Dumpling makers that supply shops and canteens need gyoza faster than a team can fold them. They need an automatic gyoza making machine that one person can run. It takes rolled-up dough sheet and loose filling. It thins and flours the sheet, cuts round wrappers, fills, folds and seals them with pleats, and hands them over in order for packing. Cut-out dough must leave separately for reuse.

The machine stands in a floury, damp room. The parts that touch filling come out for washing every day, and the rest is wiped. It must roll aside for floor cleaning, then stand firm. Recipes change, so the operator sets the sheet thickness by hand.

| Need | Target or limit |
|---|---|
| Output | 10,000 pieces an hour |
| Piece | about 22 g as delivered; 13 to 35 g with change parts |
| Finished sheet | adjustable from 0.7 to 1.2 mm |
| Dough supplied | roll up to 15 kg, 220 mm wide |
| Filling held | at least 20 kg, loaded no higher than 1.6 m |
| Handover | 800 to 900 mm above the floor, at least 600 mm of free length beside the machine |
| Supply | three-phase 200 V, 1.25 kW of motors; air at 5 bar |
| Space | 2,200 x 2,000 mm of floor, 2,300 mm high |
| Mass | at most 1,200 kg |
| Room | up to 25 °C, flour in the air |
| Safety | reach distances to ISO 13857; opening a working guard stops the machine |
| Volume | 40 machines a year |
| Works cost | at most EUR 40,000 each |

# The design

## What 10,000 an hour asks of one stroke

One piece a stroke leaves 0.36 s for each cycle, two leave 0.72 s. Acceleration rises with the square of speed, so a single row would throw its dumplings about four times as hard. I make two at a time, at 83 strokes a minute.

| Choice | Taken | Set aside, and why |
|---|---|---|
| Carrying the moulds | round table, eight pallets of two moulds | a straight mould chain needs a return run, which is longer and harder to wash |
| Stepping the table | eight-slot Geneva drive | a bought roller-cam indexer is smoother, but the cost aim favours plates that we can cut and mill |
| Filling | pistons and slide worked from the camshaft | separate air cylinders could drift out of phase and lock filling in |
| Sealing and ejecting | air cylinders | more cams would need shafts carried to two further stations |

Cutting, filling, closing and ejection stand 90° apart round the table. The main drive lies under a 20 mm deck, away from the food.

## Stopping the table without losing dumplings

The Geneva's axes are 180 mm apart. The table moves during 135° of the camshaft's turn and rests for 225°, or 0.27 s and 0.45 s. Peak acceleration at the 260 mm mould circle is 0.70 x 8.73² x 0.26 = 13.9 m/s², or 1.4 g. Each dumpling therefore sits in a cradle 7 mm deep, whose ends hold it along the table's travel. Outward the cradle is open: near the outlet only friction holds the raised dumpling against (0.41 x 8.73)² x 0.26 = 3.3 m/s². That is to be tested; if dumplings slide, the rail must lift them later.

I estimate the table's inertia at 1.5 kg m². The camshaft works hardest about 21° from mid-step. There the table needs 1.5 x 0.63 x 8.73² = 72 N m at a speed ratio of 0.49, or 35 N m at the camshaft. The 400 W gearmotor gives 39 N m there continuously and 78 N m briefly. A clutch slips at 60 N m and re-engages in one position, so timing survives a jam. The scrap belt and the returning pistons add to the 35 N m, so this margin needs a test.

The slots have 0.08 mm of play, about 0.08 x 260 / 111 = 0.2 mm at the moulds.

## From a dough roll to two wrappers

Two roller pairs each take about half the thickness. One pair would have to take it all in one nip. The chain ratio is 38:17, so the first gap must be about 2.2 times the last. Both gaps adjust from 0.6 to 3 mm, so the last one can be set from 0.6 to 1.3 mm. The operator must set both gaps together.

The last 120 mm roller makes a quarter turn a cycle: 94 mm of sheet for 86 mm punches. The scrap belt steps by the same amount. A sensor watches the dough loop and trims the rollers' speed.

The 750 W dough motor gives 255 N m at the last roller. Its chain pulls 255 / 0.0432 = 5.9 kN. At the nearest keyseat, 67 mm from the chain, the 30 mm core sees 395 N m / 2,650 mm³ = 150 MPa of bending and 255 N m / 5,300 mm³ = 48 MPa of shear. Together they make √(150² + 3 x 48²) = 172 MPa, or about 270 MPa at the motor's peak of 400 N m. That is below the 345 MPa at which annealed 420 steel yields, but the keyseat's fatigue life is still to be checked. The torque that real dough needs is untested.

A fluted rotor drops flour on the sheet. A cam pulls the punches down, and two springs lift them. Air through the hollow shafts lays the wrappers in the moulds.

On the wall side, a cover over the springs alone would leave 102 mm open beside the moving crossbar. The fixed cover there therefore runs from the dough chute to the rear shield, and goes on after the crossbar. Its openings for two hoses and a cable are 12 and 10 mm wide. They lie at least 84 mm from the crossbar, where ISO 13857 asks for 80 mm. Each stroke flexes the two hoses in their bare holes, so their wear there is still to be tested.

## A dose that never gets trapped

Each 25 mm piston travels 30 mm past its inlet: 491 mm² x 30 mm = 15 cm³. What leaves as the ports change over brings the dose to about 17 cm³, for a 22 g piece. Screws at the pistons trim it by 2 cm³ each way. The slide opens the outlets at 65° of the camshaft, before the pistons shut the inlets at 94°.

The pistons use 2 x 17 cm³ x 83 = 2.8 L/min. The 80 mm auger moves about 131 cm³ a turn, or 3.9 L/min at 30 rpm, so the inlets stay fed if it slips by no more than a quarter.

## Folding by rail, sealing by air

Two hinged dies on each pallet ride on bent rod rails, which fold them as the table turns. The closer presses the last few degrees. Its cylinder gives 157 N at 5 bar and leans 35° from upright, so it presses the die with 157 / sin 35° = 274 N. Of that, 274 x cos 35° = 224 N lies across the stroke. A profile rail takes it, and the piston rod only pushes.

A plough then parts the dies. At the outlet the middle die rises, and the ejector pushes both dumplings down a chute onto the belt. The belt moves 59 mm a cycle, which keeps the pairs apart.

## Making forty a year

Forty machines don't repay moulds or casting patterns, so pieces are cut, folded, turned and milled.

| Pieces | Material | Process and what it asks |
|---|---|---|
| Bed, posts, legs | stainless 304 | laser-cut or sawn, welded; flat joints |
| Deck, wall | S235 | laser-cut, drilled, powder-coated; a 304 pan covers the deck |
| Guards, skirts, cabinet | stainless 304 | laser-cut, deburred, many folded; open bends |
| Carriers, filler block, roller cheeks | aluminium 6061 | mainly milled, drilled and bored |
| Hinged dies, dosing slide | phenolic laminate | milled |
| Middle dies, pistons | acetal | milled, turned |
| Cam, crank, Geneva wheel | C45 | milled; wheel rim hardened |
| Punches, cutting die, dough rollers | stainless 420 | machined and ground |
| Roller gears | 16MnCr5 | hobbed, case-hardened |
| Hopper | stainless 304 | spun; no seam along the cone to clean |
| Windows, table lids | polycarbonate | routed |

Laser-cut edges could cut the hand that wipes them, so the sheet covers are deburred all round before folding.

Motors, gearboxes, bearings, chains, cylinders, the profile rail and most of the controls are bought.

## Flour, heat and cables

Flour would settle in open electrics, so filter fans cool the cabinet and the dough motor's box. The motor box gets 150 m³/h for 300 W of losses: a 6 K rise. The cabinet loses 130 W, about 3 K. Their mats need regular changes. The filling motor breathes through slots in its hood, so hood and cabinet are wiped, never hosed.

Cables pass through the deck in grommets. The filling motor's cable climbs inside the column. Hoses run from one valve island to both cylinders and the punches.

## Putting it together and washing it

The camshaft is built on the bench and lowered onto the bed. The deck follows with spindle, Geneva wheel, two of the three rails and the table; the collar is eased to set the mesh. The wall arrives with rollers, cutter and two belts. Filler, discharge belt, cabinet and most of the guards follow, then the hopper, filling screw and column.

For washing, two knobs and two detent pins free hopper and screw. The auger's foot must rise 52 mm to clear the seat, and the coupling, once slid down the shaft, leaves 56 mm. The filler block then lifts out, once its screwed lid and cover are off.

## Against the brief

| Target | Verdict |
|---|---|
| 10,000 an hour | met by timing (83.3 x 2 x 60) only while nothing stops; at 0.7 mm a roll lasts about 10 minutes, so a way to change rolls on the run, or a higher speed, must be worked out; sealing at speed to be tested |
| 22 g; 13 to 35 g | 22 g dose to be tested; change parts still to be designed |
| Sheet 0.7 to 1.2 mm | roller gap covers it, 0.6 to 1.3 mm; how far the dough springs back is to be tested |
| 15 kg roll | met: about 270 mm across at 1.2 kg/L, and it hangs clear |
| 20 kg of filling below 1.6 m | met for filling of at least 20 / 25 = 0.8 kg/L: about 25 L below the grid, rim at 1,460 mm |
| Handover | height met: belt at 847 mm; about 670 mm free as drawn, but missed once the outlet is guarded: the belt ends 880 mm past the pane and the tunnel 780 mm, so 100 mm stays free |
| Supply | met: 400 + 750 + 100 W of motors; controls add up to 120 W |
| Space | met as drawn: 1,976 x 1,782 x 1,986 mm, and about 1,890 mm deep with a full dough roll; missed in length by 2,476 - 2,200 = 276 mm once the belt grows to leave 600 mm free |
| Mass | budget 1,000 kg; as drawn it comes to about 9% more, which leaves some 110 kg for the tunnel guard and the longer belt; not shown as met until those are added up; to be weighed |
| Rolls aside, then stands firm | castors rated 400 kg each and M16 jacks at the legs; the load on the worst castor and the safety against tipping must be worked out |
| Room at 25 °C | cooling worked out above; to be tested in flour; the bare C45 and 16MnCr5 drive parts still need rust protection against the damp |
| Guards stop the machine | eleven switches and three stop buttons drop the contactors and vent the air; to be tested |
| ISO 13857 | missed at the outlet: a 45 mm gap under the pane, with moving die pins about 70 mm behind; up to 48 mm is also open at the pane's ends, and 22 mm under the belt's drive roller |
| Works cost | not costed, which must be done before release; the Geneva drive, cut-and-fold pieces and standard cylinders serve it |

The model below has neither of these changes yet. Both hold up its release; the second also needs the buyer's answer.

1. The outlet needs a tunnel guard before sale. Over a 45 mm gap its mouth must stand 850 mm from the die pins. It must also close the pane's ends and the gap under the drive roller, yet let the lid lift off and the belt be wiped.
2. To leave 600 mm free past the tunnel, the discharge belt must grow by 500 mm, which makes the machine 1,976 + 500 = 2,476 mm long and leaves the sag of the belt's free end to be checked. Can the buyer spare that floor, or is a shorter free length enough?

design.py (build123d, millimetres) builds the pieces and their assembly, and ends with product, the parts list, where each made piece names the folder of its shop programs. Its other words: bodies: what moves as one, the first standing still; joins: how the copies of a body hold; joints: a tree, each at 0 in the pose drawn; stops: copies that meet at the end of a range; loops: pins that close a linkage; couples: gears, screws, belts and cables; followers: pushed along until they touch; springs: their two ends; cables: drawn only; order: each copy with the way it comes from, and how far; show: about six seconds of the product at work; carries: the load of its use; yearly: how many are made in a year; spec: the ratings, loads, sizes and flows of such a product; drives: what moves each axis; tools: tool points with their payload; tolerances: datums, sizes and fits that matter, by piece. Part 1 of 8:

FILE: design.py
"""Two-row gyoza forming machine: 16 moulds on 8 pallets, 10,000 pieces an hour.

The origin lies on the floor under the table's axis; the discharge belt runs along +x and the dough comes from +y.
Plates and covers share the datum of their unit, so that a screw pattern stands once for all the pieces that it joins.
"""
import math

from build123d import *


UP, DOWN, RIGHT, LEFT, BACK, FRONT = (0, 0, 1), (0, 0, -1), (1, 0, 0), (-1, 0, 0), (0, 1, 0), (0, -1, 0)
CUT = Mode.SUBTRACT
SIDES = (1, -1)
HOME = Location()
SKIN = 1.5  # covers and skirts
PRESS = 0.03  # interference between two made pieces
PITCH = {3: 0.5, 4: 0.7, 5: 0.8, 6: 1, 8: 1.25, 10: 1.5, 12: 1.75, 16: 2}  # ISO 261, coarse
CLEARANCE = {3: 3.4, 4: 4.5, 5: 5.5, 6: 6.6, 8: 9, 10: 11, 12: 13.5, 16: 17.5}  # ISO 273, medium
HEX = {4: (7, 2.8, 3.2), 5: (8, 3.5, 4.7), 6: (10, 4, 5.2), 8: (13, 5.3, 6.8), 10: (16, 6.4, 8.4), 12: (18, 7.5, 10.8), 16: (24, 10, 14.8)}  # flats, head, nut
BUTTON = {4: (7.6, 2.2), 5: (9.5, 2.75), 6: (10.5, 3.3), 8: (14, 4.4)}  # ISO 7380 heads
CAP = {3: 5.5, 4: 7, 5: 8.5, 6: 10, 8: 13, 10: 16, 12: 18}  # ISO 4762 heads
KEY = {15: (5, 5, 3), 20: (6, 6, 3.5), 25: (8, 7, 4), 30: (8, 7, 4), 40: (12, 8, 5), 70: (20, 12, 7.5)}  # DIN 6885 by shaft: width, height, depth of the seat
KEY_LENGTH, LONG_KEY, SPINDLE_KEY = 20, 36, 56
CHAIN = {"06B": (9.525, 6.35, 5.3, 8.2), "08B": (12.7, 8.51, 7.2, 11.8), "10B": (15.875, 10.16, 9.1, 14.7)}  # ISO 606: pitch, roller, tooth, plate
BEARING = {"6001": (12, 28, 8), "6005": (25, 47, 12), "61805": (25, 37, 7), "6206": (30, 62, 16), "6008": (40, 68, 15), "6014": (70, 110, 20), "61821": (105, 130, 13)}  # ISO 15: bore, outside, width
JOURNAL = {number: BEARING[number][0] + tight for number, tight in (("6206", 0.01), ("6008", 0.015), ("6014", 0.015), ("61821", 0.015))}  # these shafts turn under their load
JOURNAL_LIMITS = {"6206": (0.002, 0.015), "6008": (0.009, 0.02), "6014": (0.002, 0.021), "61821": (0.003, 0.025)}  # ISO 286: k6; m5 under the 6008
SLIDING = ("6206", "6008", "6014")  # their outer rings stand still under the load, and slide in H7 housings
SEAT = {number: outside - (0 if number in SLIDING else 0.02 if outside > 50 else 0.01) for number, (_, outside, _) in BEARING.items()}  # the other housings are N7
END_PLAY = 0.3  # between a sliding outer ring and its housing's shoulder


# ---------------------------------------------------------------- places
def aim(point, way, x_dir=None):
    """The place at a point whose z looks along way; on a lying axis x points up."""
    return Location(Plane(point, x_dir or (UP if abs(Vector(way).Z) < 0.5 else RIGHT), way))


def polar(radius, angle):
    return radius * math.cos(math.radians(angle)), radius * math.sin(math.radians(angle))


def spot(place, point):
    return tuple((place * Pos(*point)).position)


def heading(place, way):
    return tuple(Vector(spot(place, way)) - place.position)


def copies(piece, *numbers):
    """Names of copies: copies("Pin", 3) gives 1 to 3, copies("Pin", 4, 6) gives 4 to 6."""
    return [f"{piece}-{n}" for n in range(numbers[0] if len(numbers) > 1 else 1, numbers[-1] + 1)]


class Screws:
    """A pattern of like screws: the way their heads face, and the points on which the heads bear, repeated in each of the frames."""
    patterns = []
    styles = {"cap": ("Cap screw", "ISO4762"), "button": ("Button screw", "ISO7380"), "hex": ("Hex bolt", "ISO4017"), "set": ("Set screw", "ISO4026")}

    def __init__(self, style, d, length, way, points, frames=(HOME,), body="frame"):
        self.style, self.d, self.length, self.body = style, d, length, body
        self.piece, self.standard = (f"{word} M{d}x{length}" for word in self.styles[style])
        self.local = [aim(point, way) for point in points]
        self.places = [frame * place for frame in frames for place in self.local]
        before = len(self.all_of(self.piece))
        self.names = copies(self.piece, before + 1, before + len(self.places))
        self.patterns.append(self)

    @classmethod
    def all_of(cls, piece):
        return [place for pattern in cls.patterns if pattern.piece == piece for place in pattern.places]


def grub(hub, shaft_d, z, body, d=6, length=8):
    """A set screw in a keyed hub."""
    return Screws("set", d, length, LEFT, [(-shaft_d / 2 - length, 0, z)], [hub], body)


# ---------------------------------------------------------------- features, each added to the BuildPart in hand
def across(axis, at):
    """The plane across an axis. Its coordinates are (y, z), (x, z) or (x, y)."""
    return {"x": Plane.YZ.offset(at), "y": Plane.XZ.offset(-at), "z": Plane.XY.offset(at)}[axis]


def outline_on(plane, outline):
    """A polygon; a third number at a corner is its radius."""
    with BuildSketch() as sketch:
        Polygon(*[corner[:2] for corner in outline], align=None)
        for radius in sorted({corner[2] for corner in outline if len(corner) > 2 and corner[2]}):
            corners = [Vector(corner[:2]) for corner in outline if corner[2:] == (radius,)]
            fillet([v for v in sketch.vertices() if any((Vector(v) - c).length < 1e-4 for c in corners)], radius)
    return plane * sketch.sketch


def box(u0, u1, v0, v1, radius=0):
    return [(u0, v0, radius), (u1, v0, radius), (u1, v1, radius), (u0, v1, radius)]


def prism(axis, start, end, outline, mode=Mode.ADD):
    extrude(outline_on(across(axis, start), outline), amount=end - start, dir={"x": RIGHT, "y": BACK, "z": UP}[axis], mode=mode)


def block(x0, x1, y0, y1, z0, z1, mode=Mode.ADD):
    with Locations(((x0 + x1) / 2, (y0 + y1) / 2, (z0 + z1) / 2)):
        Box(abs(x1 - x0), abs(y1 - y0), abs(z1 - z0), mode=mode)


def rounds(axis, start, end, d, *centres, mode=Mode.ADD):
    middle = across(axis, (start + end) / 2)
    with Locations(*[Location(middle) * Pos(*centre) for centre in centres or [(0, 0)]]):
        Cylinder(d / 2, abs(end - start), mode=mode)


def holes(axis, start, end, d, *centres):
    rounds(axis, start, end, d, *centres, mode=CUT)


def turned(section, mode=Mode.ADD):
    """Revolves a half section (radius, z) about z."""
    revolve(outline_on(Plane.XZ, section), Axis.Z, mode=mode)


def stepped(start, steps, bore=0, edge=0.5):
    """A shaft or sleeve from z = start through steps (diameter, end), with a lead-in chamfer at both ends."""
    section, z = [], start
    for d, end in steps:
        section += [(d / 2, z), (d / 2, end)]
        z = end
    (r0, z0), (r1, z1) = section[0], section[-1]
    turned([(bore / 2, z0), (r0 - edge, z0), (r0, z0 + edge), *section[1:-1], (r1, z1 - edge), (r1 - edge, z1), (bore / 2, z1)])


def sunk(places, d, depth, above=0):
    with Locations(*[place * Pos(0, 0, (above - depth) / 2) for place in places]):
        Cylinder(d / 2, depth + above, mode=CUT)


def clear(*patterns, frame=HOME):
    """Clearance holes for screw patterns; frame is the piece's place among them."""
    for screws in patterns:
        sunk([frame.inverse() * place for place in screws.local], CLEARANCE[screws.d], screws.length)


def tap(*patterns, frame=HOME):
    """Tapped holes, which run on past the screw's tip."""
    for screws in patterns:
        sunk([frame.inverse() * place for place in screws.local], screws.d, screws.length + math.ceil(3.5 * PITCH[screws.d]))


FOLLOWER_SHANK, SHANK_SEAT = 10, 8.02  # KR19 cam follower: its 8 x 20 stud is a plain h7 shank next to the roller, and M8 beyond


def follower_seat(place, depth):
    """A reamed seat for a cam follower's shank, with the thread behind it."""
    sunk([place], 8, depth)
    sunk([place], SHANK_SEAT, FOLLOWER_SHANK + 0.5)


def keyseat(shaft_d, *stations, length=KEY_LENGTH, turns=(0,)):
    width, _, depth = KEY[shaft_d]
    for turn in turns:
        with BuildSketch(Plane(Rot(0, 0, turn) * Location(across("x", shaft_d / 2 - depth)))) as seats:
            with Locations(*[(0, z) for z in stations]):
                SlotOverall(length, width, rotation=90)
        extrude(seats.sketch, amount=depth + 1, mode=CUT)


def keyed_bore(shaft_d, start, end, turns=(0,), oversize=0):
    width, height, depth = KEY[shaft_d]
    reach = shaft_d / 2 + height - depth + 0.3
    holes("z", start, end, shaft_d + oversize)
    with Locations(*[Rot(0, 0, turn) * Pos(reach / 2, 0, (start + end) / 2) for turn in turns]):
        Box(reach, width, end - start, mode=CUT)


def strip(line, t, radius=None):
    """The section of a folded strip, t thick to the left of a line; its inside radius is t unless one is given."""
    radius = radius or t
    points = [Vector(point) for point in line]
    ways = [(b - a).normalized() for a, b in zip(points, points[1:])]
    face, back = [], []
    for point, before, after in zip(points, [ways[0], *ways], [*ways, ways[-1]]):
        turn = before.cross(after).Z
        other = point + Vector(UP).cross(before + after) * (t / (1 + before.dot(after)))
        radii = (0, 0) if abs(turn) < 1e-6 else (radius + t, radius) if turn > 0 else (radius, radius + t)
        face.append((point.X, point.Y, radii[0]))
        back.append((other.X, other.Y, radii[1]))
    return face + back[::-1]


def folded(axis, start, end, line, t, radius=None):
    prism(axis, start, end, strip(line, t, radius))


def tray(axis, face, toward, outline, depths, t=SKIN):
    """A folded pan: its outer face lies at face, and each edge of the anticlockwise outline has a flange of that depth (or 0), toward + or - the axis."""
    plane, rise = across(axis, face), Vector({"x": RIGHT, "y": BACK, "z": UP}[axis]) * toward
    corners, count = [plane.from_local_coords(corner[:2]) for corner in outline], len(outline)
    ways = [(corners[(k + 1) % count] - corners[k]).normalized() for k in range(count)]
    inward = [plane.z_dir.cross(way) for way in ways]
    floor = [corners[k] + inward[k] * 2 * t * bool(depths[k]) + inward[k - 1] * 2 * t * bool(depths[k - 1]) for k in range(count)]
    prism(axis, face, face + toward * t, [tuple(plane.to_local_coords(point))[:2] for point in floor])
    for k, depth in enumerate(depths):
        if depth:
            gaps = [0.5 * t * bool(depths[(k + side) % count]) for side in (-1, 1)]  # corner reliefs
            start, length = floor[k] + ways[k] * gaps[0], (floor[(k + 1) % count] - floor[k]).length - sum(gaps)
            ears = [1.3 * t * bool(gap) for gap in gaps]  # the flanges run on to meet at the corner
            for section, (before, after) in ((strip([(-t, 0), (2 * t, 0), (2 * t, depth)], t), (0, 0)), (box(t, 2 * t, 3 * t, depth), ears)):
                end = Plane(start - ways[k] * before, -inward[k], (-inward[k]).cross(rise))
                extrude(outline_on(end, section), amount=before + length + after, dir=ways[k])


def bent_path(points, radius):
    """Straights and tangent arcs through the corners of a bent rod."""
    points, edges = [Vector(point) for point in points], []
    last = points[0]
    for a, b, c in zip(points, points[1:], points[2:]):
        before, after = (b - a).normalized(), (c - b).normalized()
        lead = radius * math.tan(math.radians(before.get_angle(after)) / 2)
        edges += [Edge.make_line(last, b - before * lead), Edge.make_tangent_arc(b - before * lead, before, b + after * lead)]
        last = b + after * lead
    return edges + [Edge.make_line(last, points[-1])]


def rod(edges, d):
    with BuildSketch(Plane(edges[0] @ 0, z_dir=edges[0] % 0)) as section:
        Circle(d / 2)
    sweep(section.sketch, Wire(edges))


def hexagon(flats, start, end, mode=Mode.ADD):
    prism("z", start, end, [polar(flats / math.sqrt(3), 60 * k) for k in range(6)], mode)


def male(d, start, end, pitch=None):
    return {"male": True, "d": d, "pitch": pitch or PITCH[d], "from": start, "to": end}


def female(d, start, end, pitch=None):
    return {**male(d, start, end, pitch), "male": False}


def threads_for(screws, skip, frame=HOME):
    """The tapped holes that a bought unit has for a screw pattern, from skip under the heads."""
    return [female(screws.d, *(spot(frame.inverse() * place, (0, 0, -z)) for z in (skip, screws.length + 2))) for place in screws.local]


# ---------------------------------------------------------------- standard parts
def make_screw(style, d, length):
    with BuildPart() as screw:
        turned([(0, -length), (d / 2 - 0.5, -length), (d / 2, 0.5 - length), (d / 2, 0), (0, 0)])
        if style == "hex":
            hexagon(HEX[d][0], 0, HEX[d][1])
        elif style == "cap":
            rounds("z", 0, d, CAP[d])
            hexagon(0.8 * d, d / 2, d, CUT)
        elif style == "button":
            head, high = BUTTON[d]
            turned([(0, 0), (head / 2, 0), (head / 2, 0.2 * high), (0.4 * head, 0.65 * high), (0.24 * head, high), (0, high)])
            hexagon(0.6 * d, 0.3 * high, high, CUT)
        else:
            hexagon(d / 2, -d / 2, 0, CUT)
    return screw.part


def make_nut(d, high=None):
    with BuildPart() as nut:
        hexagon(HEX[d][0], 0, high or HEX[d][2])
        holes("z", 0, high or HEX[d][2], d)
    return nut.part


def make_pin(d, length):
    with BuildPart() as pin:
        stepped(0, [(d, length)])
    return pin.part


def make_pull_dowel():
    with BuildPart() as dowel:  # a puller screws into its outer end
        stepped(0, [(6, 20)])
        holes("z", 0, 7, 4)
    return dowel.part


def make_stud(d, length):
    with BuildPart() as stud:
        stepped(-length, [(d, 0)])
    return stud.part


def make_ring(bore, outside, width, flange=None):
    """A bush, seal or bearing ring; flange is (diameter, thickness), under z = 0."""
    with BuildPart() as ring:
        start = -flange[1] if flange else 0
        stepped(start, [*([(flange[0], 0)] if flange else []), (outside, width)], bore, 0.3)
        for end, way in ((start, 1), (width, -1)):
            turned([(0, end), (bore / 2 + 0.3, end), (bore / 2, end + 0.3 * way), (0, end + 0.3 * way)], CUT)
    return ring.part


def make_o_ring(bore, cord):
    with BuildPart() as ring:
        Torus((bore + cord) / 2, cord / 2)
    return ring.part


def make_bearing(number, inner):
    bore, outside, width = BEARING[number]
    race = bore + 0.32 * (outside - bore)
    ring = make_ring(bore, race, width) if inner else make_ring(race + 0.2, outside, width)
    if number not in SLIDING:
        return ring
    ball = 0.28 * (outside - bore)
    with BuildPart() as part:  # the row of balls stands in the inner ring's groove, and keeps a sliding outer ring on it
        add(ring)
        with Locations((0, 0, width / 2)):
            Torus((bore + outside) / 4, ball / 2 + (0.1 if inner else 0), mode=CUT if inner else Mode.ADD)
    return part.part


def make_key(shaft_d, length=KEY_LENGTH):
    width, height, _ = KEY[shaft_d]
    with BuildPart() as key:
        with BuildSketch(Plane.YZ):
            SlotOverall(length, width, rotation=90)
        extrude(amount=height)
    return key.part


def key_at(hub, shaft_d, z):
    return hub * Pos(shaft_d / 2 - KEY[shaft_d][2], 0, z)


def make_shoulder_screw(d, length, thread):
    with BuildPart() as screw:
        stepped(-length - thread, [(thread, -length), (d, 0), (1.5 * d, 0.7 * d)])
        hexagon(d / 2, 0.3 * d, d, CUT)
    return screw.part


SPROCKET_HUB, SPROCKET_GRUB = 22, 15  # end of the hub and place of its set screw, from the middle of the teeth
LONG_HUB, HUB_KEY = (-9, 27), 9  # a hub for a long key, and the middle of a sprocket's key
TWO_KEYS = (0, 90)


def pitch_radius(size, teeth):
    return CHAIN[size][0] / 2 / math.sin(math.pi / teeth)


def sprocket_hub(size, teeth, bore):
    return min(2 * pitch_radius(size, teeth) - CHAIN[size][3] - 3, bore + 28)


def make_sprocket(size, teeth, bore, hub=(0, SPROCKET_HUB), keys=(0,), clutch=0, oversize=0):
    pitch, roller, width, _ = CHAIN[size]
    radius, seat = pitch_radius(size, teeth), 0.51 * roller
    with BuildPart() as sprocket:
        with BuildSketch(Plane.XY.offset(-width / 2)):
            Circle(radius + 0.2 * pitch)
            with PolarLocations(radius, teeth):
                Circle(seat, mode=CUT)
                Polygon((-0.4 * seat, 0.9 * seat), (-0.4 * seat, -0.9 * seat), (0.4 * pitch, -0.53 * pitch), (0.4 * pitch, 0.53 * pitch), align=None, mode=CUT)
        extrude(amount=width)
        rounds("z", *hub, sprocket_hub(size, teeth, bore))
        if clutch:
            rounds("z", 9, hub[1], clutch)
        keyed_bore(bore, *LONG_HUB, keys, oversize) if bore >= 20 else holes("z", *LONG_HUB, bore)
        holes("x", -radius - pitch, 0, 6, (0, SPROCKET_GRUB))
    return sprocket.part


def sprocket(size, teeth, bore, name="sprocket"):
    hub = sprocket_hub(size, teeth, bore)
    return bought(f"{name} {size}-1, {teeth} teeth, bore {bore}", "steel", threads=[female(6, (-hub / 2, 0, SPROCKET_GRUB), (-bore / 2, 0, SPROCKET_GRUB))])


TENSIONER_ARM, TENSIONER_BOSS, TENSIONER_REACH, RIDER_D = 100, 16, 30, 40  # the reach is from its seat to the middle of the chain


def leaving(wheel, other):
    """The angle on a wheel (centre, radius) at which a chain that runs anticlockwise leaves it for another."""
    span = other[0] - wheel[0]
    return math.degrees(math.atan2(span.Y, span.X) - math.acos((wheel[1] - other[1]) / span.length))


class Chain:
    """A closed roller chain round the sprockets at two places, in the first one's frame.

    A tensioner's rider presses the slack run (0 leaves the first sprocket, 1 comes back to it) in, at a share of its length, until the chain is taut.
    """

    def __init__(self, size, links, first, first_teeth, second, second_teeth, slack_run=None, share=0.5):
        pitch, _, _, plate = CHAIN[size]
        self.size, self.place, self.words = size, first, bought(f"roller chain {size}-1, {links} links", "grey steel")
        self.wheels = [(centre, pitch_radius(size, teeth), teeth) for centre, teeth in ((Vector(), first_teeth), (Vector(tuple((first.inverse() * second).position)[:2]), second_teeth))]
        if slack_run is not None:
            wheel, other = self.wheels[slack_run], self.wheels[1 - slack_run]
            out = Vector(polar(1, leaving(wheel, other)))
            start, end = [centre + out * radius for centre, radius, _ in (wheel, other)]
            straight = (end - start).length
            taut = 2 * straight + pitch * ((first_teeth + second_teeth) / 2 + math.atan2(other[1] - wheel[1], straight) * (other[2] - wheel[2]) / math.pi)
            kink = start + (end - start) * share - out * math.sqrt(2 * (links * pitch - taut) * straight * share * (1 - share))
            self.rider = Vector(spot(first, tuple(kink + out * ((RIDER_D + plate) / 2 + 0.05))))
            self.wheels.insert(slack_run + 1, (kink, 0, 0))

    def tensioner(self, way, swing):
        """The place of its tensioner, which stands out along way; swing is the angle from the rider to the pivot."""
        arm = Vector(heading(self.place, (*polar(1, swing), 0)))
        return aim(self.rider + arm * TENSIONER_ARM - Vector(way) * TENSIONER_REACH, way, -arm)


def make_chain(chain):
    pitch, roller, width, plate = CHAIN[chain.size]
    wraps, pins = [], []
    for k, wheel in enumerate(chain.wheels):
        centre, radius, teeth = wheel
        on, off = leaving(chain.wheels[k - 1], wheel), leaving(wheel, chain.wheels[(k + 1) % len(chain.wheels)])
        gaps = range(round(on * teeth / 360), round((on + (off - on) % 360) * teeth / 360) + 1)
        wraps.append([centre + Vector(polar(radius, gap * 360 / teeth)) for gap in gaps] if teeth else [centre])
    for wrap, other in zip(wraps, wraps[1:] + wraps[:1]):
        run = other[0] - wrap[-1]
        step, links = run.normalized() * pitch, round(run.length / pitch) - 2
        pins += wrap + [wrap[-1] + step + (run - step * 2) * (k / links) for k in range(links + 1)]
    edges = {side: [] for side in SIDES}
    for a, b, c in zip([pins[-1], *pins], pins, [*pins[1:], pins[0]]):
        for side in SIDES:
            edges[side] += [tuple(b + (c - a).normalized().cross(Vector(UP)) * side * plate / 2)[:2], tuple((b + c) / 2 + (c - b).normalized().cross(Vector(UP)) * side * plate / 3)[:2]]
    with BuildPart() as loop:
        for z in (-width / 2 - 2.7, width / 2 + 0.3):
            extrude(outline_on(across("z", z), edges[1]) - outline_on(across("z", z), edges[-1]), amount=2.4, dir=UP)
        rounds("z", -width / 2 - 0.3, width / 2 + 0.3, roller, *[tuple(pin)[:2] for pin in pins])
    return loop.part


TENSIONER = "bolt-on chain tensioner, arm 100, serrated seat, flanged polyethylene rider 40"


def make_tensioner_arm():
    with BuildPart() as arm:  # it is swung in as the chain wears, and its bolt clamps it
        rounds("z", 0, TENSIONER_BOSS, 30)
        prism("z", TENSIONER_BOSS - 8, TENSIONER_BOSS, box(0, TENSIONER_ARM + 12, -12, 12, 10))
        rounds("z", TENSIONER_BOSS, TENSIONER_REACH + 11, 12, (TENSIONER_ARM, 0))
        holes("z", 0, TENSIONER_BOSS, CLEARANCE[10])
    return arm.part


def make_tensioner_rider():
    with BuildPart() as rider:
        stepped(TENSIONER_BOSS, [(RIDER_D + 8, TENSIONER_REACH - 8), (RIDER_D, TENSIONER_REACH + 8), (RIDER_D + 8, TENSIONER_REACH + 11)], 12)
    return rider.part


def make_tensioner_spacer(length):
    with BuildPart() as spacer:
        stepped(-length, [(30, 0)], CLEARANCE[10])
    return spacer.part


def tensioner_bolts(places, spacer=0):
    return Screws("hex", 10, 80 if spacer else 30, UP, [(0, 0, TENSIONER_BOSS)], places)


def make_star_knob(d, thread, length):
    """With a stud of that length, or a tapped hole if it is negative."""
    with BuildPart() as knob:
        with BuildSketch(Plane.XY.offset(0.35 * d)):
            Circle(d / 2)
            with PolarLocations(0.58 * d, 6):
                Circle(0.16 * d, mode=CUT)
        extrude(amount=0.27 * d)
        if length > 0:
            stepped(-length, [(thread, 0), (0.45 * d, 0.4 * d)])
        else:
            stepped(0, [(0.45 * d, 0.4 * d)])
            holes("z", 0, -length, thread)
    return knob.part


def made(material, finish, **words):
    return {"material": material, "finish": finish, **words}


def bought(name, finish, grams=None, **words):
    return {"bought": name, "finish": finish, **({"grams": grams} if grams else {}), **words}


STAINLESS, PAINTED = made("stainless steel 304", "stainless steel"), made("mild steel S235", "#c9cccb paint")
PEARL = made("stainless steel 304", "#d5d8d7 paint")
STEEL, ALUMINIUM, BRONZE = made("steel C45", "steel"), made("aluminium 6061-T6", "aluminium"), made("phosphor bronze", "bronze")
PULL_DOWEL = bought("stainless pull dowel ISO 8735 6 x 20", "stainless steel", material="stainless steel 304", threads=[female(4, (0, 0, 0), (0, 0, 6))])
WHITE, BROWN, CLEAR = made("acetal (POM)", "white plastic"), made("phenolic laminate", "#7b4119 plastic"), made("PC", "clear")


# ================================================================ base
DECK, DECK_T, PAN_T, PAN_RIM = 700, 20, 2, 43
DECK_UNDER = DECK - PAN_T - DECK_T
BED, BED_T = 400, 20
SKIRT_LOW, SKIRT_TOP = 372, 676
BASE_LEFT, BASE_RIGHT, BASE_FRONT, BASE_STEP, BASE_BACK = -515, 571, -346, 366, 866  # faces of the posts
WING_LEFT = 24  # the narrow rear part
DECK_LEFT = -541
POST = 50
CORNER_POSTS = [Pos(x, y, BED) * Rot(0, 0, turn) for x, y, turn in (
    (BASE_RIGHT - POST / 2, BASE_FRONT + POST / 2, 0), (BASE_LEFT + POST / 2, BASE_FRONT + POST / 2, -90), (BASE_LEFT + POST / 2, BASE_STEP - POST / 2, 180),
    (WING_LEFT + POST / 2, BASE_BACK - POST / 2, 180), (WING_LEFT + POST / 2, BASE_STEP - POST / 2, 0))]
PANEL_SEAM = 82
SIDE_POSTS = [Pos(BASE_RIGHT - POST / 2, y, BED) for y in (PANEL_SEAM, BASE_BACK - POST / 2)]
POST_TOPS = [(*tuple(post.position)[:2], DECK) for post in CORNER_POSTS + SIDE_POSTS]
EYES = [POST_TOPS[0], POST_TOPS[2]]  # a third stands on the wall, so that the three surround the centre of mass
DOWEL, POST_DOWEL = (8, 30), (-15, 15)  # two dowels locate the deck, and with it the Geneva wheel, to the bed; reamed with the deck set to the gearbox's shaft
DECK_DOWELS = [post * Pos(*POST_DOWEL, DECK_UNDER - BED - DOWEL[1] / 2) for post in SIDE_POSTS]
SKIRT_ROW, PANEL_ROW, BED_ROW, SEAM_SCREW = 641, 430, BED - BED_T / 2, 16
LEG, LEG_WALL, LEG_CAP, FOOT, FOOT_T, FOOT_TOE, JACK = 125, 6, 131, 143, 12, 130, 108
LEG_TOP = BED - 2 * BED_T
LEGS = [Pos(x, y) * Rot(0, 0, turn) for x, y, turn in ((503, -280, 180), (-430, -280, 0), (503, 787, -90), (-430, 272, 0), (92, 787, -90))]
GUSSETS = [leg * Pos(LEG / 2, side * (LEG / 2 - 8), FOOT + FOOT_T) for leg, side in zip(LEGS, (1, -1, 1, 1, -1))]
CASTOR_WHEEL, CASTOR_TRAIL = 100, 38
CASTORS = [Pos(*tuple(leg.position)[:2], FOOT) * Rot(0, 0, turn) for leg, turn in zip(LEGS, (135, -150, 115, -75, 140))]
WHEELS = [castor * aim((CASTOR_TRAIL, 0, CASTOR_WHEEL / 2 - FOOT), BACK) for castor in CASTORS]
JACKS = Screws("hex", 16, 220, DOWN, [(JACK, 0, HEX[16][1])], LEGS)
DECK_BOLTS = Screws("hex", 16, 45, UP, [top for top in POST_TOPS if top not in EYES])
FRONT_SKIRT = Screws("button", 6, 12, FRONT, [(x, BASE_FRONT - SKIN, z) for x in (BASE_LEFT + POST / 2, BASE_RIGHT - POST / 2) for z in (SKIRT_ROW, BED_ROW)] + [(x, BASE_FRONT - SKIN, BED_ROW) for x in (-217, 263)])
SIDE_SKIRT = Screws("button", 6, 12, RIGHT, [(BASE_RIGHT + SKIN, PANEL_SEAM - SEAM_SCREW, z) for z in (SKIRT_ROW, BED_ROW)])
PANEL_SCREWS = Screws("button", 6, 12, RIGHT, [(BASE_RIGHT + SKIN, post.position.Y + SEAM_SCREW, z) for post in SIDE_POSTS for z in (SKIRT_ROW, PANEL_ROW)])
LEFT_SKIRT = Screws("button", 6, 12, LEFT, [(BASE_LEFT - SKIN, y, z) for y in (BASE_FRONT + POST / 2, BASE_STEP - POST / 2) for z in (SKIRT_ROW, BED_ROW)])
STEP_SKIRT = Screws("button", 6, 12, BACK, [(BASE_LEFT + POST / 2, BASE_STEP + SKIN, z) for z in (SKIRT_ROW, BED_ROW)] + [(-60, BASE_STEP + SKIN, BED_ROW)])
WING_SKIRT = Screws("button", 6, 12, LEFT, [(WING_LEFT - SKIN, BASE_BACK - POST / 2, z) for z in (SKIRT_ROW, BED_ROW)] + [(WING_LEFT - SKIN, 450, BED_ROW)])
REAR_SKIRT = Screws("button", 6, 12, BACK, [(x, BASE_BACK + SKIN, z) for x in (WING_LEFT + POST / 2, BASE_RIGHT - POST / 2) for z in (SKIRT_ROW, BED_ROW)])
BELLY = BED - BED_T - SKIN
BELLY_SCREWS = Screws("button", 6, 12, DOWN, [(x, y, BELLY) for x, y in ((-462, -150), (-250, -190), (20, -190), (515, -190), (515, 300), (515, 630), (85, 630), (85, 335), (-275, 305), (-462, 150))])
CORD_WAY = (400, 668)
BOW, BOW_HIGH = 120, 36  # wire handles
PANEL_BOWS = [aim((BASE_RIGHT + SKIN, y, 540), RIGHT) for y in (193, 790)]
PANEL_BOW_SCREWS = Screws("button", 5, 10, DOWN, [(side * BOW / 2, 0, -SKIN) for side in SIDES], PANEL_BOWS)
AIR_COCK, COLUMN_GROMMET, CLOSER_GROMMET = (140, 640), (-356, 645), (40, 645)  # x and z in the front skirt


def base_outline(left, grow=0):
    return [(left - grow, BASE_FRONT - grow), (BASE_RIGHT + grow, BASE_FRONT - grow), (BASE_RIGHT + grow, BASE_BACK + grow), (WING_LEFT - grow, BASE_BACK + grow),
            (WING_LEFT - grow, BASE_STEP + grow), (left - grow, BASE_STEP + grow)]


def fixings(screws, cut):
    """Cuts a pattern that is repeated in frames into a piece that stands on the machine's datum."""
    sunk(screws.places, CLEARANCE[screws.d] if cut is clear else screws.d, screws.length + (0 if cut is clear else math.ceil(3.5 * PITCH[screws.d])))


def make_bed():
    with BuildPart() as bed:
        prism("z", BED - BED_T, BED, base_outline(BASE_LEFT))
        for window in (box(-445, -300, -195, 185, 25), box(60, 490, -200, 130, 25), box(-60, 230, 170, 296, 25), box(100, 270, 400, 700, 25), box(310, 500, 560, 700, 25)):
            prism("z", BED - BED_T, BED, window, CUT)
        tap(FRONT_SKIRT, SIDE_SKIRT, LEFT_SKIRT, STEP_SKIRT, WING_SKIRT, REAR_SKIRT, PEDESTAL_BOLTS, GEARBOX_BOLTS, MAIN_MOTOR_BOLTS, BELLY_SCREWS)
        clear(POST_FOOT_SCREWS)
        holes("z", BED - BED_T, BED, DOWEL[0], *GEARBOX_DOWELS)
        holes("z", BED - DIAMOND_RECESS[1], BED, DIAMOND_RECESS[0], GEARBOX_DOWELS[1])
        with Locations((*GEARBOX_DOWELS[1], RECESS_TIP)):
            Cone(0, DIAMOND_RECESS[0] / 2, BED - DIAMOND_RECESS[1] - RECESS_TIP, align=(Align.CENTER, Align.CENTER, Align.MIN), mode=CUT)
    return bed.part


def make_belly_pan():
    with BuildPart() as pan:  # keeps hands out of the drive from below; unscrewed, it drops under the skirt and draws out between the right legs for washing
        prism("z", BELLY, BELLY + SKIN, [(*corner, 5) for corner in ((-475, -208), (530, -208), (530, 715), (70, 715), (70, 320), (-355, 320), (-355, 200), (-475, 200))])
        holes("z", BELLY, BELLY + SKIN, CENTRE_POST_D)
        holes("z", BELLY, BELLY + SKIN, WAY_D, CORD_WAY)
        clear(BELLY_SCREWS)
    return pan.part


def base_post():
    block(-POST / 2, POST / 2, -POST / 2, POST / 2, 0, DECK_UNDER - BED)
    holes("z", DECK_UNDER - BED - 32, DECK_UNDER - BED, 16)


def make_corner_post():
    with BuildPart() as post:
        base_post()
        holes("x", POST / 2 - 15, POST / 2, 6, (0, SKIRT_ROW - BED))
        holes("y", -POST / 2, 15 - POST / 2, 6, (0, SKIRT_ROW - BED))
    return post.part


def make_side_post():
    with BuildPart() as post:
        base_post()
        holes("x", POST / 2 - 15, POST / 2, 6, (-SEAM_SCREW, SKIRT_ROW - BED), (SEAM_SCREW, SKIRT_ROW - BED), (SEAM_SCREW, PANEL_ROW - BED))
        holes("y", POST / 2 - 15, POST / 2, 6, (0, SKIRT_ROW - BED))
        holes("z", DECK_UNDER - BED - DOWEL[1] / 2 - 3, DECK_UNDER - BED, DOWEL[0], POST_DOWEL)
    return post.part


def make_leg_cap():
    with BuildPart() as cap:
        prism("z", 0, BED_T, box(-LEG_CAP / 2, LEG_CAP / 2, -LEG_CAP / 2, LEG_CAP / 2, 3))
    return cap.part


def make_leg():
    with BuildPart() as leg:
        with BuildSketch():
            RectangleRounded(LEG, LEG, LEG_WALL + 2)
            RectangleRounded(LEG - 2 * LEG_WALL, LEG - 2 * LEG_WALL, 2, mode=CUT)
        extrude(amount=LEG_TOP - FOOT - FOOT_T)
    return leg.part


def make_foot_plate():
    half = LEG / 2 + 2
    with BuildPart() as plate:
        prism("z", 0, FOOT_T, [(-half, -half, 3), (FOOT_TOE, -half, 3), (FOOT_TOE + 6, 0, 30), (FOOT_TOE, half, 3), (-half, half, 3)])
        holes("z", 0, FOOT_T, 16, (0, 0), (JACK, 0))
        holes("z", 0, FOOT_T, 13, (-42, 0))
    return plate.part


def make_gusset():
    with BuildPart() as gusset:
        prism("y", -3, 3, [(0, 0), (FOOT_TOE - LEG / 2 - 3, 0), (FOOT_TOE - LEG / 2 - 3, 3), (3, 62), (0, 62)])
    return gusset.part


def make_castor_fork():
    axle = CASTOR_WHEEL / 2 - FOOT
    with BuildPart() as fork:  # the swivel is drawn in one with its stem, as it stands
        stepped(-24, [(62, -12), (70, -6), (48, 0), (16, 20)])
        for y in (-22, 18):
            prism("y", y, y + 4, [(-24, -20), (28, -20), (CASTOR_TRAIL + 14, axle - 13, 12), (CASTOR_TRAIL - 10, axle - 13, 12)])
        rounds("y", -26, 26, 12, (CASTOR_TRAIL, axle))
        for y in (-29, 22):
            rounds("y", y, y + 7, 19, (CASTOR_TRAIL, axle))
    return fork.part


def make_castor_wheel():
    r = CASTOR_WHEEL / 2
    with BuildPart() as wheel:
        turned([(6.1, -17.5), (14, -17.5), (16, -9), (r - 16, -9), (r - 13, -16), (r, -16, 9), (r, 16, 9), (r - 13, 16), (r - 16, 9), (16, 9), (14, 17.5), (6.1, 17.5)])
    return wheel.part


def deck_holes():
    """What passes through both the deck and its pan."""
    low, high = DECK_UNDER, DECK
    holes("z", low, high, CLEARANCE[16], *[top[:2] for top in POST_TOPS])
    holes("z", low, high, COLLAR_D + 0.4)
    holes("z", low, high, GUIDE_D + 1, PULL_ROD)
    holes("z", low, high, WAY_D, *DECK_WAYS)
    for side in SIDES:
        prism("z", low, high, box(LEVER_X - 48, LEVER_X + 48, side * LEVER_Y - 10, side * LEVER_Y + 10, 8), CUT)
    prism("z", low, high, box(BELT_DRIVE[0] - 70, BELT_DRIVE[0] + 70, JOURNAL_SPROCKET - 26, JOURNAL_SPROCKET + 12, 8), CUT)
    clear(OUTER_POST_SCREWS, LIFT_POST_SCREWS, STAND_BOLTS, COLUMN_PLATE_BOLTS, WALL_BOLTS, HOUSING_POST_SCREWS)


def deck_fixings(cut):
    cut(COLLAR_SCREWS, GUIDE_SCREWS, CLOSER_FOOT_SCREWS, BELT_FOOT_BOLTS, CHAIN_GUARD_SCREWS, BACK_GUARD_SCREWS, FILLER_FLOOR_SCREWS)
    fixings(BRACKET_FOOT_SCREWS, cut)
    fixings(SWITCH_SCREWS, cut)


def make_deck():
    with BuildPart() as deck:
        prism("z", DECK_UNDER, DECK - PAN_T, base_outline(DECK_LEFT))
        deck_holes()
        deck_fixings(tap)
        for screws in (COLLAR_SCREWS, BELT_FOOT_BOLTS):  # tapped right through
            holes("z", DECK_UNDER, DECK, screws.d, *[tuple(place.position)[:2] for place in screws.places])
        holes("z", DECK_UNDER, DECK, 21, STEP_SHAFT)
        holes("z", DECK_UNDER, DECK, DOWEL[0], *[tuple(dowel.position)[:2] for dowel in DECK_DOWELS])
        fixings(STEP_TENSIONER_BOLT, tap)
    return deck.part


def make_deck_pan():
    with BuildPart() as pan:
        tray("z", DECK, -1, base_outline(DECK_LEFT, 2 * PAN_T), (PAN_RIM, PAN_RIM, PAN_RIM, 0, 0, PAN_RIM), PAN_T)
        deck_holes()
        deck_fixings(clear)
        holes("z", DECK_UNDER, DECK, 30, STEP_SHAFT)
    return pan.part


def make_eye_bolt():
    with BuildPart() as eye:
        stepped(-44, [(16, 0), (35, 13)])
        with Locations(Pos(0, 0, 36) * Rot(90, 0, 0)):
            Torus(24.5, 7)
    return eye.part


def make_front_skirt():
    with BuildPart() as skirt:
        prism("y", BASE_FRONT - SKIN, BASE_FRONT, box(BASE_LEFT - SKIN, BASE_RIGHT - 1, SKIRT_LOW, SKIRT_TOP - 20, 1))
        clear(FRONT_SKIRT)
        holes("y", BASE_FRONT - SKIN, BASE_FRONT, 16.4, AIR_COCK)
        for x, z in (COLUMN_GROMMET, CLOSER_GROMMET):
            prism("y", BASE_FRONT - SKIN, BASE_FRONT, box(x - 16, x + 16, z - 12, z + 30, 8), CUT)
    return skirt.part


def make_side_skirt():
    with BuildPart() as skirt:
        prism("x", BASE_RIGHT, BASE_RIGHT + SKIN, box(BASE_FRONT - SKIN, PANEL_SEAM - 1, SKIRT_LOW, SKIRT_TOP - 20, 1))
        clear(SIDE_SKIRT)
    return skirt.part


def make_access_panel():
    top = SKIRT_TOP - 20
    with BuildPart() as panel:  # lifted off its lower screws and tilted out, it drops clear of the upper ones and of the pan's rim
        prism("x", BASE_RIGHT, BASE_RIGHT + SKIN, box(PANEL_SEAM + 1, BASE_BACK + SKIN, SKIRT_LOW, top, 1))
        keyholes(BASE_RIGHT, PANEL_SCREWS.d, PANEL_SCREWS.local[1::2])
        for place in PANEL_SCREWS.local[::2]:
            y, r = place.position.Y, CLEARANCE[PANEL_SCREWS.d] / 2
            prism("x", BASE_RIGHT, BASE_RIGHT + SKIN, box(y - r, y + r, SKIRT_ROW - r, top + 2 * r, r - 0.1), CUT)  # open at the top
        fixings(PANEL_BOW_SCREWS, clear)
    return panel.part


def keyholes(x, d, places):
    """A panel lifts off its loosened screws, by 3 more than their diameter."""
    lift = d + 3
    with BuildSketch(across("x", x)) as slots:
        with Locations(*[(place.position.Y, place.position.Z - lift / 2) for place in places]):
            SlotCenterToCenter(lift, CLEARANCE[d], rotation=90)
            with Locations((0, -lift / 2)):
                Circle(BUTTON[d][0] / 2 + 0.5)
    extrude(slots.sketch, amount=SKIN, mode=CUT)


def make_left_skirt():
    with BuildPart() as skirt:
        prism("x", BASE_LEFT - SKIN, BASE_LEFT, box(BASE_FRONT + 1, BASE_STEP - 1, SKIRT_LOW, SKIRT_TOP, 1))
        clear(LEFT_SKIRT)
    return skirt.part


def make_inner_skirt():
    with BuildPart() as skirt:
        folded("z", SKIRT_LOW, SKIRT_TOP, [(BASE_LEFT - SKIN, BASE_STEP), (WING_LEFT, BASE_STEP), (WING_LEFT, BASE_BACK - 1)], SKIN)
        clear(STEP_SKIRT, WING_SKIRT)
    return skirt.part


def make_rear_skirt():
    with BuildPart() as skirt:
        prism("y", BASE_BACK, BASE_BACK + SKIN, box(WING_LEFT - SKIN, BASE_RIGHT - 1, SKIRT_LOW, SKIRT_TOP - 20, 1))
        clear(REAR_SKIRT)
    return skirt.part


def make_bow_handle():
    with BuildPart() as handle:
        rod(bent_path([(-BOW / 2, 0, 0), (-BOW / 2, 0, BOW_HIGH), (BOW / 2, 0, BOW_HIGH), (BOW / 2, 0, 0)], 14), 10)
        holes("z", 0, 12, 5, (-BOW / 2, 0), (BOW / 2, 0))
    return handle.part


# ================================================================ main drive and indexer
STATIONS = 8
CAM_X, CAM_Z, CAMSHAFT_D, CAMSHAFT_ENDS = -180, 515, 30, (-157, 334)
MOULD_R, MOULD_PITCH = 260, 92  # circle of the moulds, and distance between the two rows


def on_camshaft(y):
    return aim((CAM_X, y, CAM_Z), BACK)


PEDESTAL_T, PEDESTAL_FOOT, PEDESTAL_Y = 24, 62, (-128, 266)  # y of their inner faces
PEDESTALS = [aim((CAM_X, y, BED), UP, way) for y, way in zip(PEDESTAL_Y, (LEFT, RIGHT))]
PEDESTAL_BOLTS = Screws("cap", 10, 35, UP, [spot(place, (side * PEDESTAL_FOOT, PEDESTAL_T / 2, 20)) for place in PEDESTALS for side in SIDES])
CAM_BEARINGS = [on_camshaft(PEDESTAL_Y[0] - PEDESTAL_T), on_camshaft(PEDESTAL_Y[1] + PEDESTAL_T - BEARING["6206"][2])]
CAM_GROOVE_D, CAM_GROOVE_W, CAM_CLIP_T = 28.6, 1.6, 1.5  # DIN 471 30, on each side of both inner rings
CAM_GROOVES, CAM_CLIPS = [[bearing.position.Y + y for bearing in CAM_BEARINGS for y in (-width, BEARING["6206"][2])] for width in (CAM_GROOVE_W, CAM_CLIP_T)]  # y of their front faces
HUB_OVERSIZE = 0.03  # F7: the hubs between the bearings slide along the k6 shaft
GEARBOX, DRIVE_FOOT = 120, 16
GEARBOX_BOLTS = Screws("cap", 10, 35, UP, [(CAM_X + x * 78, y * 42, BED + DRIVE_FOOT) for x in SIDES for y in SIDES])
GEARBOX_DOWELS = [(CAM_X + side * 78, 0) for side in SIDES]  # H7 in the bed and in the gearbox's foot: a round dowel on the table's side, and a diamond pin
DOWEL_PROUD = DRIVE_FOOT - 2

DIAMOND_SHANK = (DOWEL[0] + 0.02, 14)  # p6, so that the pin stays clocked
DIAMOND_COLLAR, DIAMOND_RECESS, DRILL_POINT = (11, 2), (11.5, 2), 118  # the gearbox's foot shuts the collar in a drilled recess of the bed
RECESS_TIP = BED - DIAMOND_RECESS[1] - DIAMOND_RECESS[0] / 2 / math.tan(math.radians(DRILL_POINT / 2))
DIAMOND_SEAT = RECESS_TIP + DIAMOND_COLLAR[0] / 2 / math.tan(math.radians(DRILL_POINT / 2))  # the collar's rim stops on the cone
DIAMOND_D, DIAMOND_LAND, DIAMOND_FLANK, DIAMOND_NOSE = 7.9, 1.6, 30, (0.5, 2)  # head, width of its two lands, angle of its flats, and the lead-in's depth and length
MAIN_MOTOR = (384, 486)  # x and z of its shaft, with a new chain
MOTOR_SLOT = (78, 91)  # a jack slides the motor along the slots in its feet, by two links of the main chain
JACK_POST, JACK_POST_SIDE, JACK_POST_TOP, MOTOR_JACK_Z = (264, 245), 30, 585, 450
MAIN_MOTOR_FACE, MAIN_CHAIN_Y, MAIN_TEETH = 235, 160, 19
MAIN_MOTOR_BOLTS = Screws("cap", 10, 35, UP, [(MAIN_MOTOR[0] + x, y, BED + DRIVE_FOOT) for x in (MOTOR_SLOT[1], -MOTOR_SLOT[0]) for y in (265, 345)])
MAIN_GEARHEAD = 136
MOTOR_JACK = Screws("hex", 8, 90, LEFT, [(MAIN_MOTOR[0] - MAIN_GEARHEAD / 2 - 90, JACK_POST[1], MOTOR_JACK_Z)])
JOURNAL_SPROCKET = 200  # from the middle of a belt to its sprocket
MAIN_PINION, BELT_PINION = [aim((MAIN_MOTOR[0], y, MAIN_MOTOR[1]), BACK) for y in (MAIN_CHAIN_Y, JOURNAL_SPROCKET)]
CLUTCH = on_camshaft(MAIN_CHAIN_Y)
MAIN_CHAIN = Chain("08B", 108, MAIN_PINION, MAIN_TEETH, CLUTCH, MAIN_TEETH)
ECCENTRIC_D, THROW, LINK_T, LEVER_Y = JOURNAL["61821"], 30, 12, 92
ECCENTRIC_SHOULDER, ECCENTRIC_FLANGE_D, ECCENTRIC_FLANGE_T, ECCENTRIC_LEAD = BEARING["61821"][2] / 2, 111, 2.5, 0.5
ROD_Y = LEVER_Y + LINK_T + 0.5
ECCENTRIC_TURNS = (90, -45)  # pistons, slide: the outlets open at 65 degrees, before the pistons shut the inlets at 94 (86 at full trim), and shut at 205, as the pistons turn back
ECCENTRICS = [on_camshaft(side * ROD_Y) * Rot(0, 0, turn) for side, turn in zip(SIDES, ECCENTRIC_TURNS)]
ECCENTRIC_BEARINGS = [place * Pos(THROW, 0, -BEARING["61821"][2] / 2) for place in ECCENTRICS]
SENSOR_R = 56  # the cycle sensor sees the slide's eccentric pass
PUNCH_CAM_Y, CAM_T, CAM_BASE, CAM_ROLLER, PUNCH_STROKE = 304, 16, 40, 30, 35
CAM_START, CAM_RISE = 15, 80  # degrees of the camshaft before the punch moves, and for each way
PULL_ROD, PULL_ROD_D, YOKE_T, YOKE_TOP = (CAM_X, PUNCH_CAM_Y + 18), 25, 12, 635
ROLLER_Z = CAM_Z - CAM_BASE - CAM_ROLLER / 2
YOKE_BEARING = on_camshaft(PULL_ROD[1] - BEARING["61805"][2] / 2)  # rolls in the yoke's slot
YOKE_SEAT = BEARING["61805"][0] + 0.01  # k5
GUIDE_D, GUIDE_TOP = 44, 800
GUIDE_SCREWS = Screws("hex", 6, 25, UP, [(PULL_ROD[0] + x, PULL_ROD[1] + y, DECK + 10) for x, y in (polar(30, 30 + 120 * k) for k in range(3))])
GENEVA_Z, GENEVA_T, GENEVA_PIN, GENEVA_PLAY, LOCK_R = 620, 16, 19, 0.08, 46
CRANK_R, GENEVA_R = -CAM_X * math.sin(math.pi / STATIONS), -CAM_X * math.cos(math.pi / STATIONS)
CRANK_TURN = -80  # the pin has just left its slot
CRANK = Pos(CAM_X, 0, GENEVA_Z - 2) * Rot(0, 0, CRANK_TURN)
CRANK_HUB, CRANK_KEY, CRANK_KEY_TURN = 24, -3, 90
SPINDLE_D, SPINDLE_WAIST, SPINDLE_BORE, SPINDLE_LOW, COLLAR_D, COLLAR_LOW, COLLAR_TOP = 70, 69.8, 45, 580, 140, 658, 797
SPINDLE_BEARINGS = [Pos(0, 0, COLLAR_LOW), Pos(0, 0, 765)]
COLLAR_SCREWS = Screws("cap", 8, 30, UP, [(*polar(82, 30 + 60 * k), DECK + 14) for k in range(6)])  # eased at assembly to set the Geneva's mesh, within the collar's play in the deck
STEP_SHAFT, STEP_CHAIN_Z, BIG_TEETH, SMALL_TEETH = (200, 417), GENEVA_Z - SPROCKET_HUB, 38, 15
STEP_WHEEL, STEP_PINION = Pos(0, 0, STEP_CHAIN_Z), Pos(*STEP_SHAFT, STEP_CHAIN_Z)
STEP_CHAIN, STEP_SPACER = Chain("06B", 124, STEP_WHEEL, BIG_TEETH, STEP_PINION, SMALL_TEETH, 0, 0.45), DECK_UNDER - STEP_CHAIN_Z - TENSIONER_REACH
STEP_TENSIONER = STEP_CHAIN.tensioner(DOWN, 60)
STEP_TENSIONER_BOLT = tensioner_bolts([STEP_TENSIONER], STEP_SPACER)
CAMSHAFT_KEYS, CAMSHAFT_LONG_KEYS = (-ROD_Y, ROD_Y, PUNCH_CAM_Y), (0, MAIN_CHAIN_Y + HUB_KEY)
SPINDLE_KEY_Z = GENEVA_Z + GENEVA_T / 2
SPINDLE_THREAD, SPINDLE_THREAD_TOP, SPINDLE_RELIEF = 65, 592, 4  # a lock nut clamps both wheels, the spacers and the bearings against the shoulder
SPINDLE_NUT = aim((0, 0, STEP_CHAIN_Z - CHAIN["06B"][2] / 2), DOWN)
CAMSHAFT_GRUBS = [*[grub(place, CAMSHAFT_D, 0, "camshaft", 6, 6) for place in ECCENTRICS], grub(CLUTCH, CAMSHAFT_D, SPROCKET_GRUB, "camshaft"), grub(on_camshaft(PUNCH_CAM_Y), CAMSHAFT_D, 0, "camshaft"),
                  grub(on_camshaft(0), CAMSHAFT_D, GEARBOX / 2 + 7, "camshaft")]
MAIN_GRUBS = [grub(place, 20, SPROCKET_GRUB, "main motor") for place in (MAIN_PINION, BELT_PINION)]
CRANK_GRUB = grub(CRANK, 25, -CRANK_HUB / 2, "crank")
STEP_GRUBS = [grub(STEP_WHEEL, SPINDLE_D, SPROCKET_GRUB, "table"), grub(STEP_PINION, 15, SPROCKET_GRUB, "step shaft")]


def make_camshaft():
    grooved = [step for y in CAM_GROOVES for step in ((JOURNAL["6206"], y), (CAM_GROOVE_D, y + CAM_GROOVE_W))]
    with BuildPart() as shaft:  # h6 under the punch cam, where the rear bearing passes
        stepped(CAMSHAFT_ENDS[0], [*grooved, (CAMSHAFT_D, YOKE_BEARING.position.Y), (YOKE_SEAT, CAMSHAFT_ENDS[1])])
        keyseat(CAMSHAFT_D, *CAMSHAFT_KEYS)
        keyseat(CAMSHAFT_D, *CAMSHAFT_LONG_KEYS, length=LONG_KEY)
    return shaft.part


def make_pedestal():
    high, (_, outside, width) = CAM_Z - BED, BEARING["6206"]
    with BuildPart() as pedestal:
        prism("y", 0, PEDESTAL_T, [(-72, 0), (72, 0), (72, 20), (46, 20, 8), (46, high + 72, 20), (-46, high + 72, 20), (-46, 20, 8), (-72, 20)])
        holes("y", PEDESTAL_T - width - END_PLAY, PEDESTAL_T, SEAT["6206"], (0, high))
        holes("y", 0, PEDESTAL_T, outside - 8, (0, high))
        holes("y", 0, PEDESTAL_T, 12.5, (0, high + SENSOR_R))  # for the cycle sensor
        holes("z", 0, 20, CLEARANCE[10], *[(side * PEDESTAL_FOOT, PEDESTAL_T / 2) for side in SIDES])
    return pedestal.part


def make_cycle_sensor():
    with BuildPart() as sensor:
        stepped(0, [(12, 50), (9, 58)])
    return sensor.part


def make_index_gearbox():
    half = GEARBOX / 2
    with BuildPart() as case:
        prism("y", -half, half, box(-half, half, BED - CAM_Z + 5, half, 8))
        prism("z", BED - CAM_Z, BED - CAM_Z + DRIVE_FOOT, box(-92, 92, -half, half, 8))
        rounds("z", half, half + 12, 80)
        holes("y", -half, half, 46.4)
        holes("z", 0, half + 12, 25.4)
        clear(GEARBOX_BOLTS, frame=Pos(CAM_X, 0, CAM_Z))
        holes("z", BED - CAM_Z, BED - CAM_Z + DRIVE_FOOT, DOWEL[0], *[(x - CAM_X, y) for x, y in GEARBOX_DOWELS])
    return case.part


INDEX_GEARBOX = "spiral bevel gearbox 1:1, hollow shaft 30 F7, 90 N m"


def make_diamond_pin():
    (shank_d, shank), (collar_d, collar), (lead, nose) = DIAMOND_SHANK, DIAMOND_COLLAR, DIAMOND_NOSE
    r, top, slope = DIAMOND_D / 2, collar + DOWEL_PROUD, math.tan(math.radians(DIAMOND_FLANK))
    tip = math.sqrt(r ** 2 - (DIAMOND_LAND / 2) ** 2) + DIAMOND_LAND / 2 / slope
    with BuildPart() as pin:  # its lands stand across the line to the round dowel, so it only keeps the gearbox from turning
        turned([(0, collar), (r, collar), (r, top - nose), (r - lead, top), (0, top)])
        prism("z", collar, top, [(tip * slope, 0), (0, tip), (-tip * slope, 0), (0, -tip)], Mode.INTERSECT)
        rounds("z", 0, collar, collar_d)
        turned([(0, -shank), (shank_d / 2 - lead, -shank), (shank_d / 2, nose - shank), (shank_d / 2, 0), (0, 0)])
    return pin.part


def make_index_gearbox_sleeve():
    with BuildPart() as sleeve:
        stepped(-GEARBOX / 2 - 2, [(46, GEARBOX / 2 + 14)])
        keyed_bore(CAMSHAFT_D, -GEARBOX, GEARBOX, oversize=HUB_OVERSIZE)
        holes("x", -30, 0, 6, (0, GEARBOX / 2 + 7))
    return sleeve.part


def make_index_gearbox_shaft():
    with BuildPart() as shaft:
        stepped(CAM_Z + 23.1 - CRANK.position.Z, [(25, GENEVA_T + 2)])
        keyseat(25, CRANK_KEY, length=LONG_KEY, turns=[CRANK_KEY_TURN])
    return shaft.part


def make_geneva_crank():
    with BuildPart() as crank:
        with BuildSketch(Plane.XY.offset(-CRANK_HUB)):
            Circle(LOCK_R)
            with Locations((CRANK_R / 2, 0)):
                SlotCenterToCenter(CRANK_R, 28)
            fillet(crank_corners(vertices()), 8)
        extrude(amount=CRANK_HUB)
        with BuildSketch():  # the locking disc, hollowed where the wheel's horns pass
            Circle(LOCK_R)
            with Locations((-CAM_X, 0)):
                Circle(GENEVA_R - 0.5, mode=CUT)
        extrude(amount=GENEVA_T + 2)
        keyed_bore(25, -CRANK_HUB, GENEVA_T + 2, [CRANK_KEY_TURN])
        follower_seat(Pos(CRANK_R, 0, 0), CRANK_HUB)
        holes("x", -LOCK_R, 0, 6, (0, -CRANK_HUB / 2))
    return crank.part


def crank_corners(corners):
    return [corner for corner in corners if 0 < corner.X < LOCK_R and abs(corner.Y) > 1]


def make_cam_follower(d, width, stud, length):
    with BuildPart() as follower:  # its ring runs on needles, and is drawn in one with the stud
        stepped(-length, [(stud, 0), (0.75 * d, 2), (d, width + 2)])
        hexagon(4, width - 2, width + 2, CUT)
    return follower.part


def make_geneva_wheel():
    slot_floor = -CAM_X - CRANK_R - 1
    with BuildPart() as wheel:  # its slots and locking arcs are induction-hardened
        with BuildSketch():
            Circle(GENEVA_R - 2.5)
            with PolarLocations(-CAM_X, STATIONS):
                Circle(LOCK_R + GENEVA_PLAY / 2, mode=CUT)
            with PolarLocations(slot_floor + 40, STATIONS, 180 / STATIONS):
                SlotCenterToCenter(80, GENEVA_PIN + GENEVA_PLAY, mode=CUT)
            with PolarLocations(75, 4, 45):
                Circle(3.3, mode=CUT)  # for the mill's fixture
        extrude(amount=GENEVA_T)
        keyed_bore(SPINDLE_D, 0, GENEVA_T)
    return wheel.part


def make_collar():
    seat, width = SEAT["6014"] / 2, BEARING["6014"][2]
    low, high, r = COLLAR_LOW - DECK, COLLAR_TOP - DECK, COLLAR_D / 2
    upper = SPINDLE_BEARINGS[1].position.Z - DECK
    with BuildPart() as collar:  # the upper bearing carries the table on its shoulder, and the lower one floats
        turned([(seat + 0.5, low), (r - 1, low), (r, low + 1), (r, 0), (93, 0), (93, 14), (r, 14), (r, high - 1), (r - 1, high), (seat + 0.5, high), (seat, high - 0.5),
                (seat, upper), (seat - 5, upper), (seat - 5, low + width + END_PLAY), (seat, low + width + END_PLAY), (seat, low + 0.5)])
        clear(COLLAR_SCREWS, frame=Pos(0, 0, DECK))
    return collar.part


def make_spindle():
    (lower, upper), width = [bearing.position.Z for bearing in SPINDLE_BEARINGS], BEARING["6014"][2]
    with BuildPart() as spindle:  # h6 under the hubs, and relieved between the bearings
        stepped(SPINDLE_LOW, [(SPINDLE_THREAD, SPINDLE_THREAD_TOP), (SPINDLE_THREAD - 3, SPINDLE_THREAD_TOP + SPINDLE_RELIEF), (SPINDLE_D, lower),
                              (JOURNAL["6014"], lower + width), (SPINDLE_WAIST, upper), (JOURNAL["6014"], upper + width), (80, 800), (130, TABLE_UNDER),
                              (TABLE_SPIGOT - 0.04, TABLE_UNDER + 10)], SPINDLE_BORE, 1)
        keyseat(SPINDLE_D, SPINDLE_KEY_Z, length=SPINDLE_KEY)
        tap(TABLE_SCREWS)
    return spindle.part


def make_spindle_spacer():
    high = COLLAR_LOW - GENEVA_Z - GENEVA_T
    with BuildPart() as spacer:
        stepped(0, [(94, high - 1.5), (82, high)])
        keyed_bore(SPINDLE_D, 0, high)
    return spacer.part


def make_bearing_spacer():
    with BuildPart() as spacer:
        stepped(COLLAR_LOW + BEARING["6014"][2], [(80, SPINDLE_BEARINGS[1].position.Z)], SPINDLE_D + 0.5)
    return spacer.part


def make_spindle_nut():
    with BuildPart() as nut:
        stepped(0, [(85, 12)], SPINDLE_THREAD, 1)
        with PolarLocations(42.5, 4):
            Box(6, 7, 30, mode=CUT)  # for a hook spanner
    return nut.part


def make_jack_post():
    (x, y), half = JACK_POST, JACK_POST_SIDE / 2
    with BuildPart() as post:
        block(x - half, x + half, y - half, y + half, BED, JACK_POST_TOP)
        holes("x", x - half, x + half, MOTOR_JACK.d, (y, MOTOR_JACK_Z))
        fixings(BELT_TENSIONER_BOLT, tap)
    return post.part


def motor_case(head, head_length, d, length):
    """The case of a gearmotor behind z = 0: gearhead, finned motor and fan cowl."""
    prism("z", -head_length, 0, box(-head / 2, head / 2, -head / 2, head / 2, 0.12 * head))
    stepped(-length, [(d, 0.22 * length - length), (d - 14, -head_length)], edge=8)
    with Locations(Pos(0, 0, (-head_length - 0.78 * length) / 2)):
        with PolarLocations(d / 2 - 6, 16):
            Box(10, 3, 0.78 * length - head_length)


MAIN_MOTOR_AT = aim((MAIN_MOTOR[0], MAIN_MOTOR_FACE, MAIN_MOTOR[1]), FRONT)
MAIN_GEARMOTOR = "three-phase helical gear motor 200 V 400 W, 1:18, 83 rpm, 41 N m, spring brake 4 N m, shaft 20"


def make_main_motor():
    drop = BED - MAIN_MOTOR[1]
    with BuildPart() as motor:
        motor_case(MAIN_GEARHEAD, 135, 140, 380)
        block(drop, drop + DRIVE_FOOT, -MOTOR_SLOT[1] - 12, MOTOR_SLOT[1] + 12, -130, -10)
        block(drop, 0, -60, 60, -130, -10)
        block(60, 105, -40, 40, -260, -175)  # terminal box
        holes("z", -40, 0, 20.4)
        with BuildSketch(across("x", drop)):
            with Locations(*[(side * sum(MOTOR_SLOT) / 2, MAIN_MOTOR_FACE - bolt.position.Y) for side in SIDES for bolt in MAIN_MOTOR_BOLTS.local[:2]]):
                SlotCenterToCenter(MOTOR_SLOT[1] - MOTOR_SLOT[0], CLEARANCE[10])
        extrude(amount=DRIVE_FOOT, mode=CUT)
    return motor.part
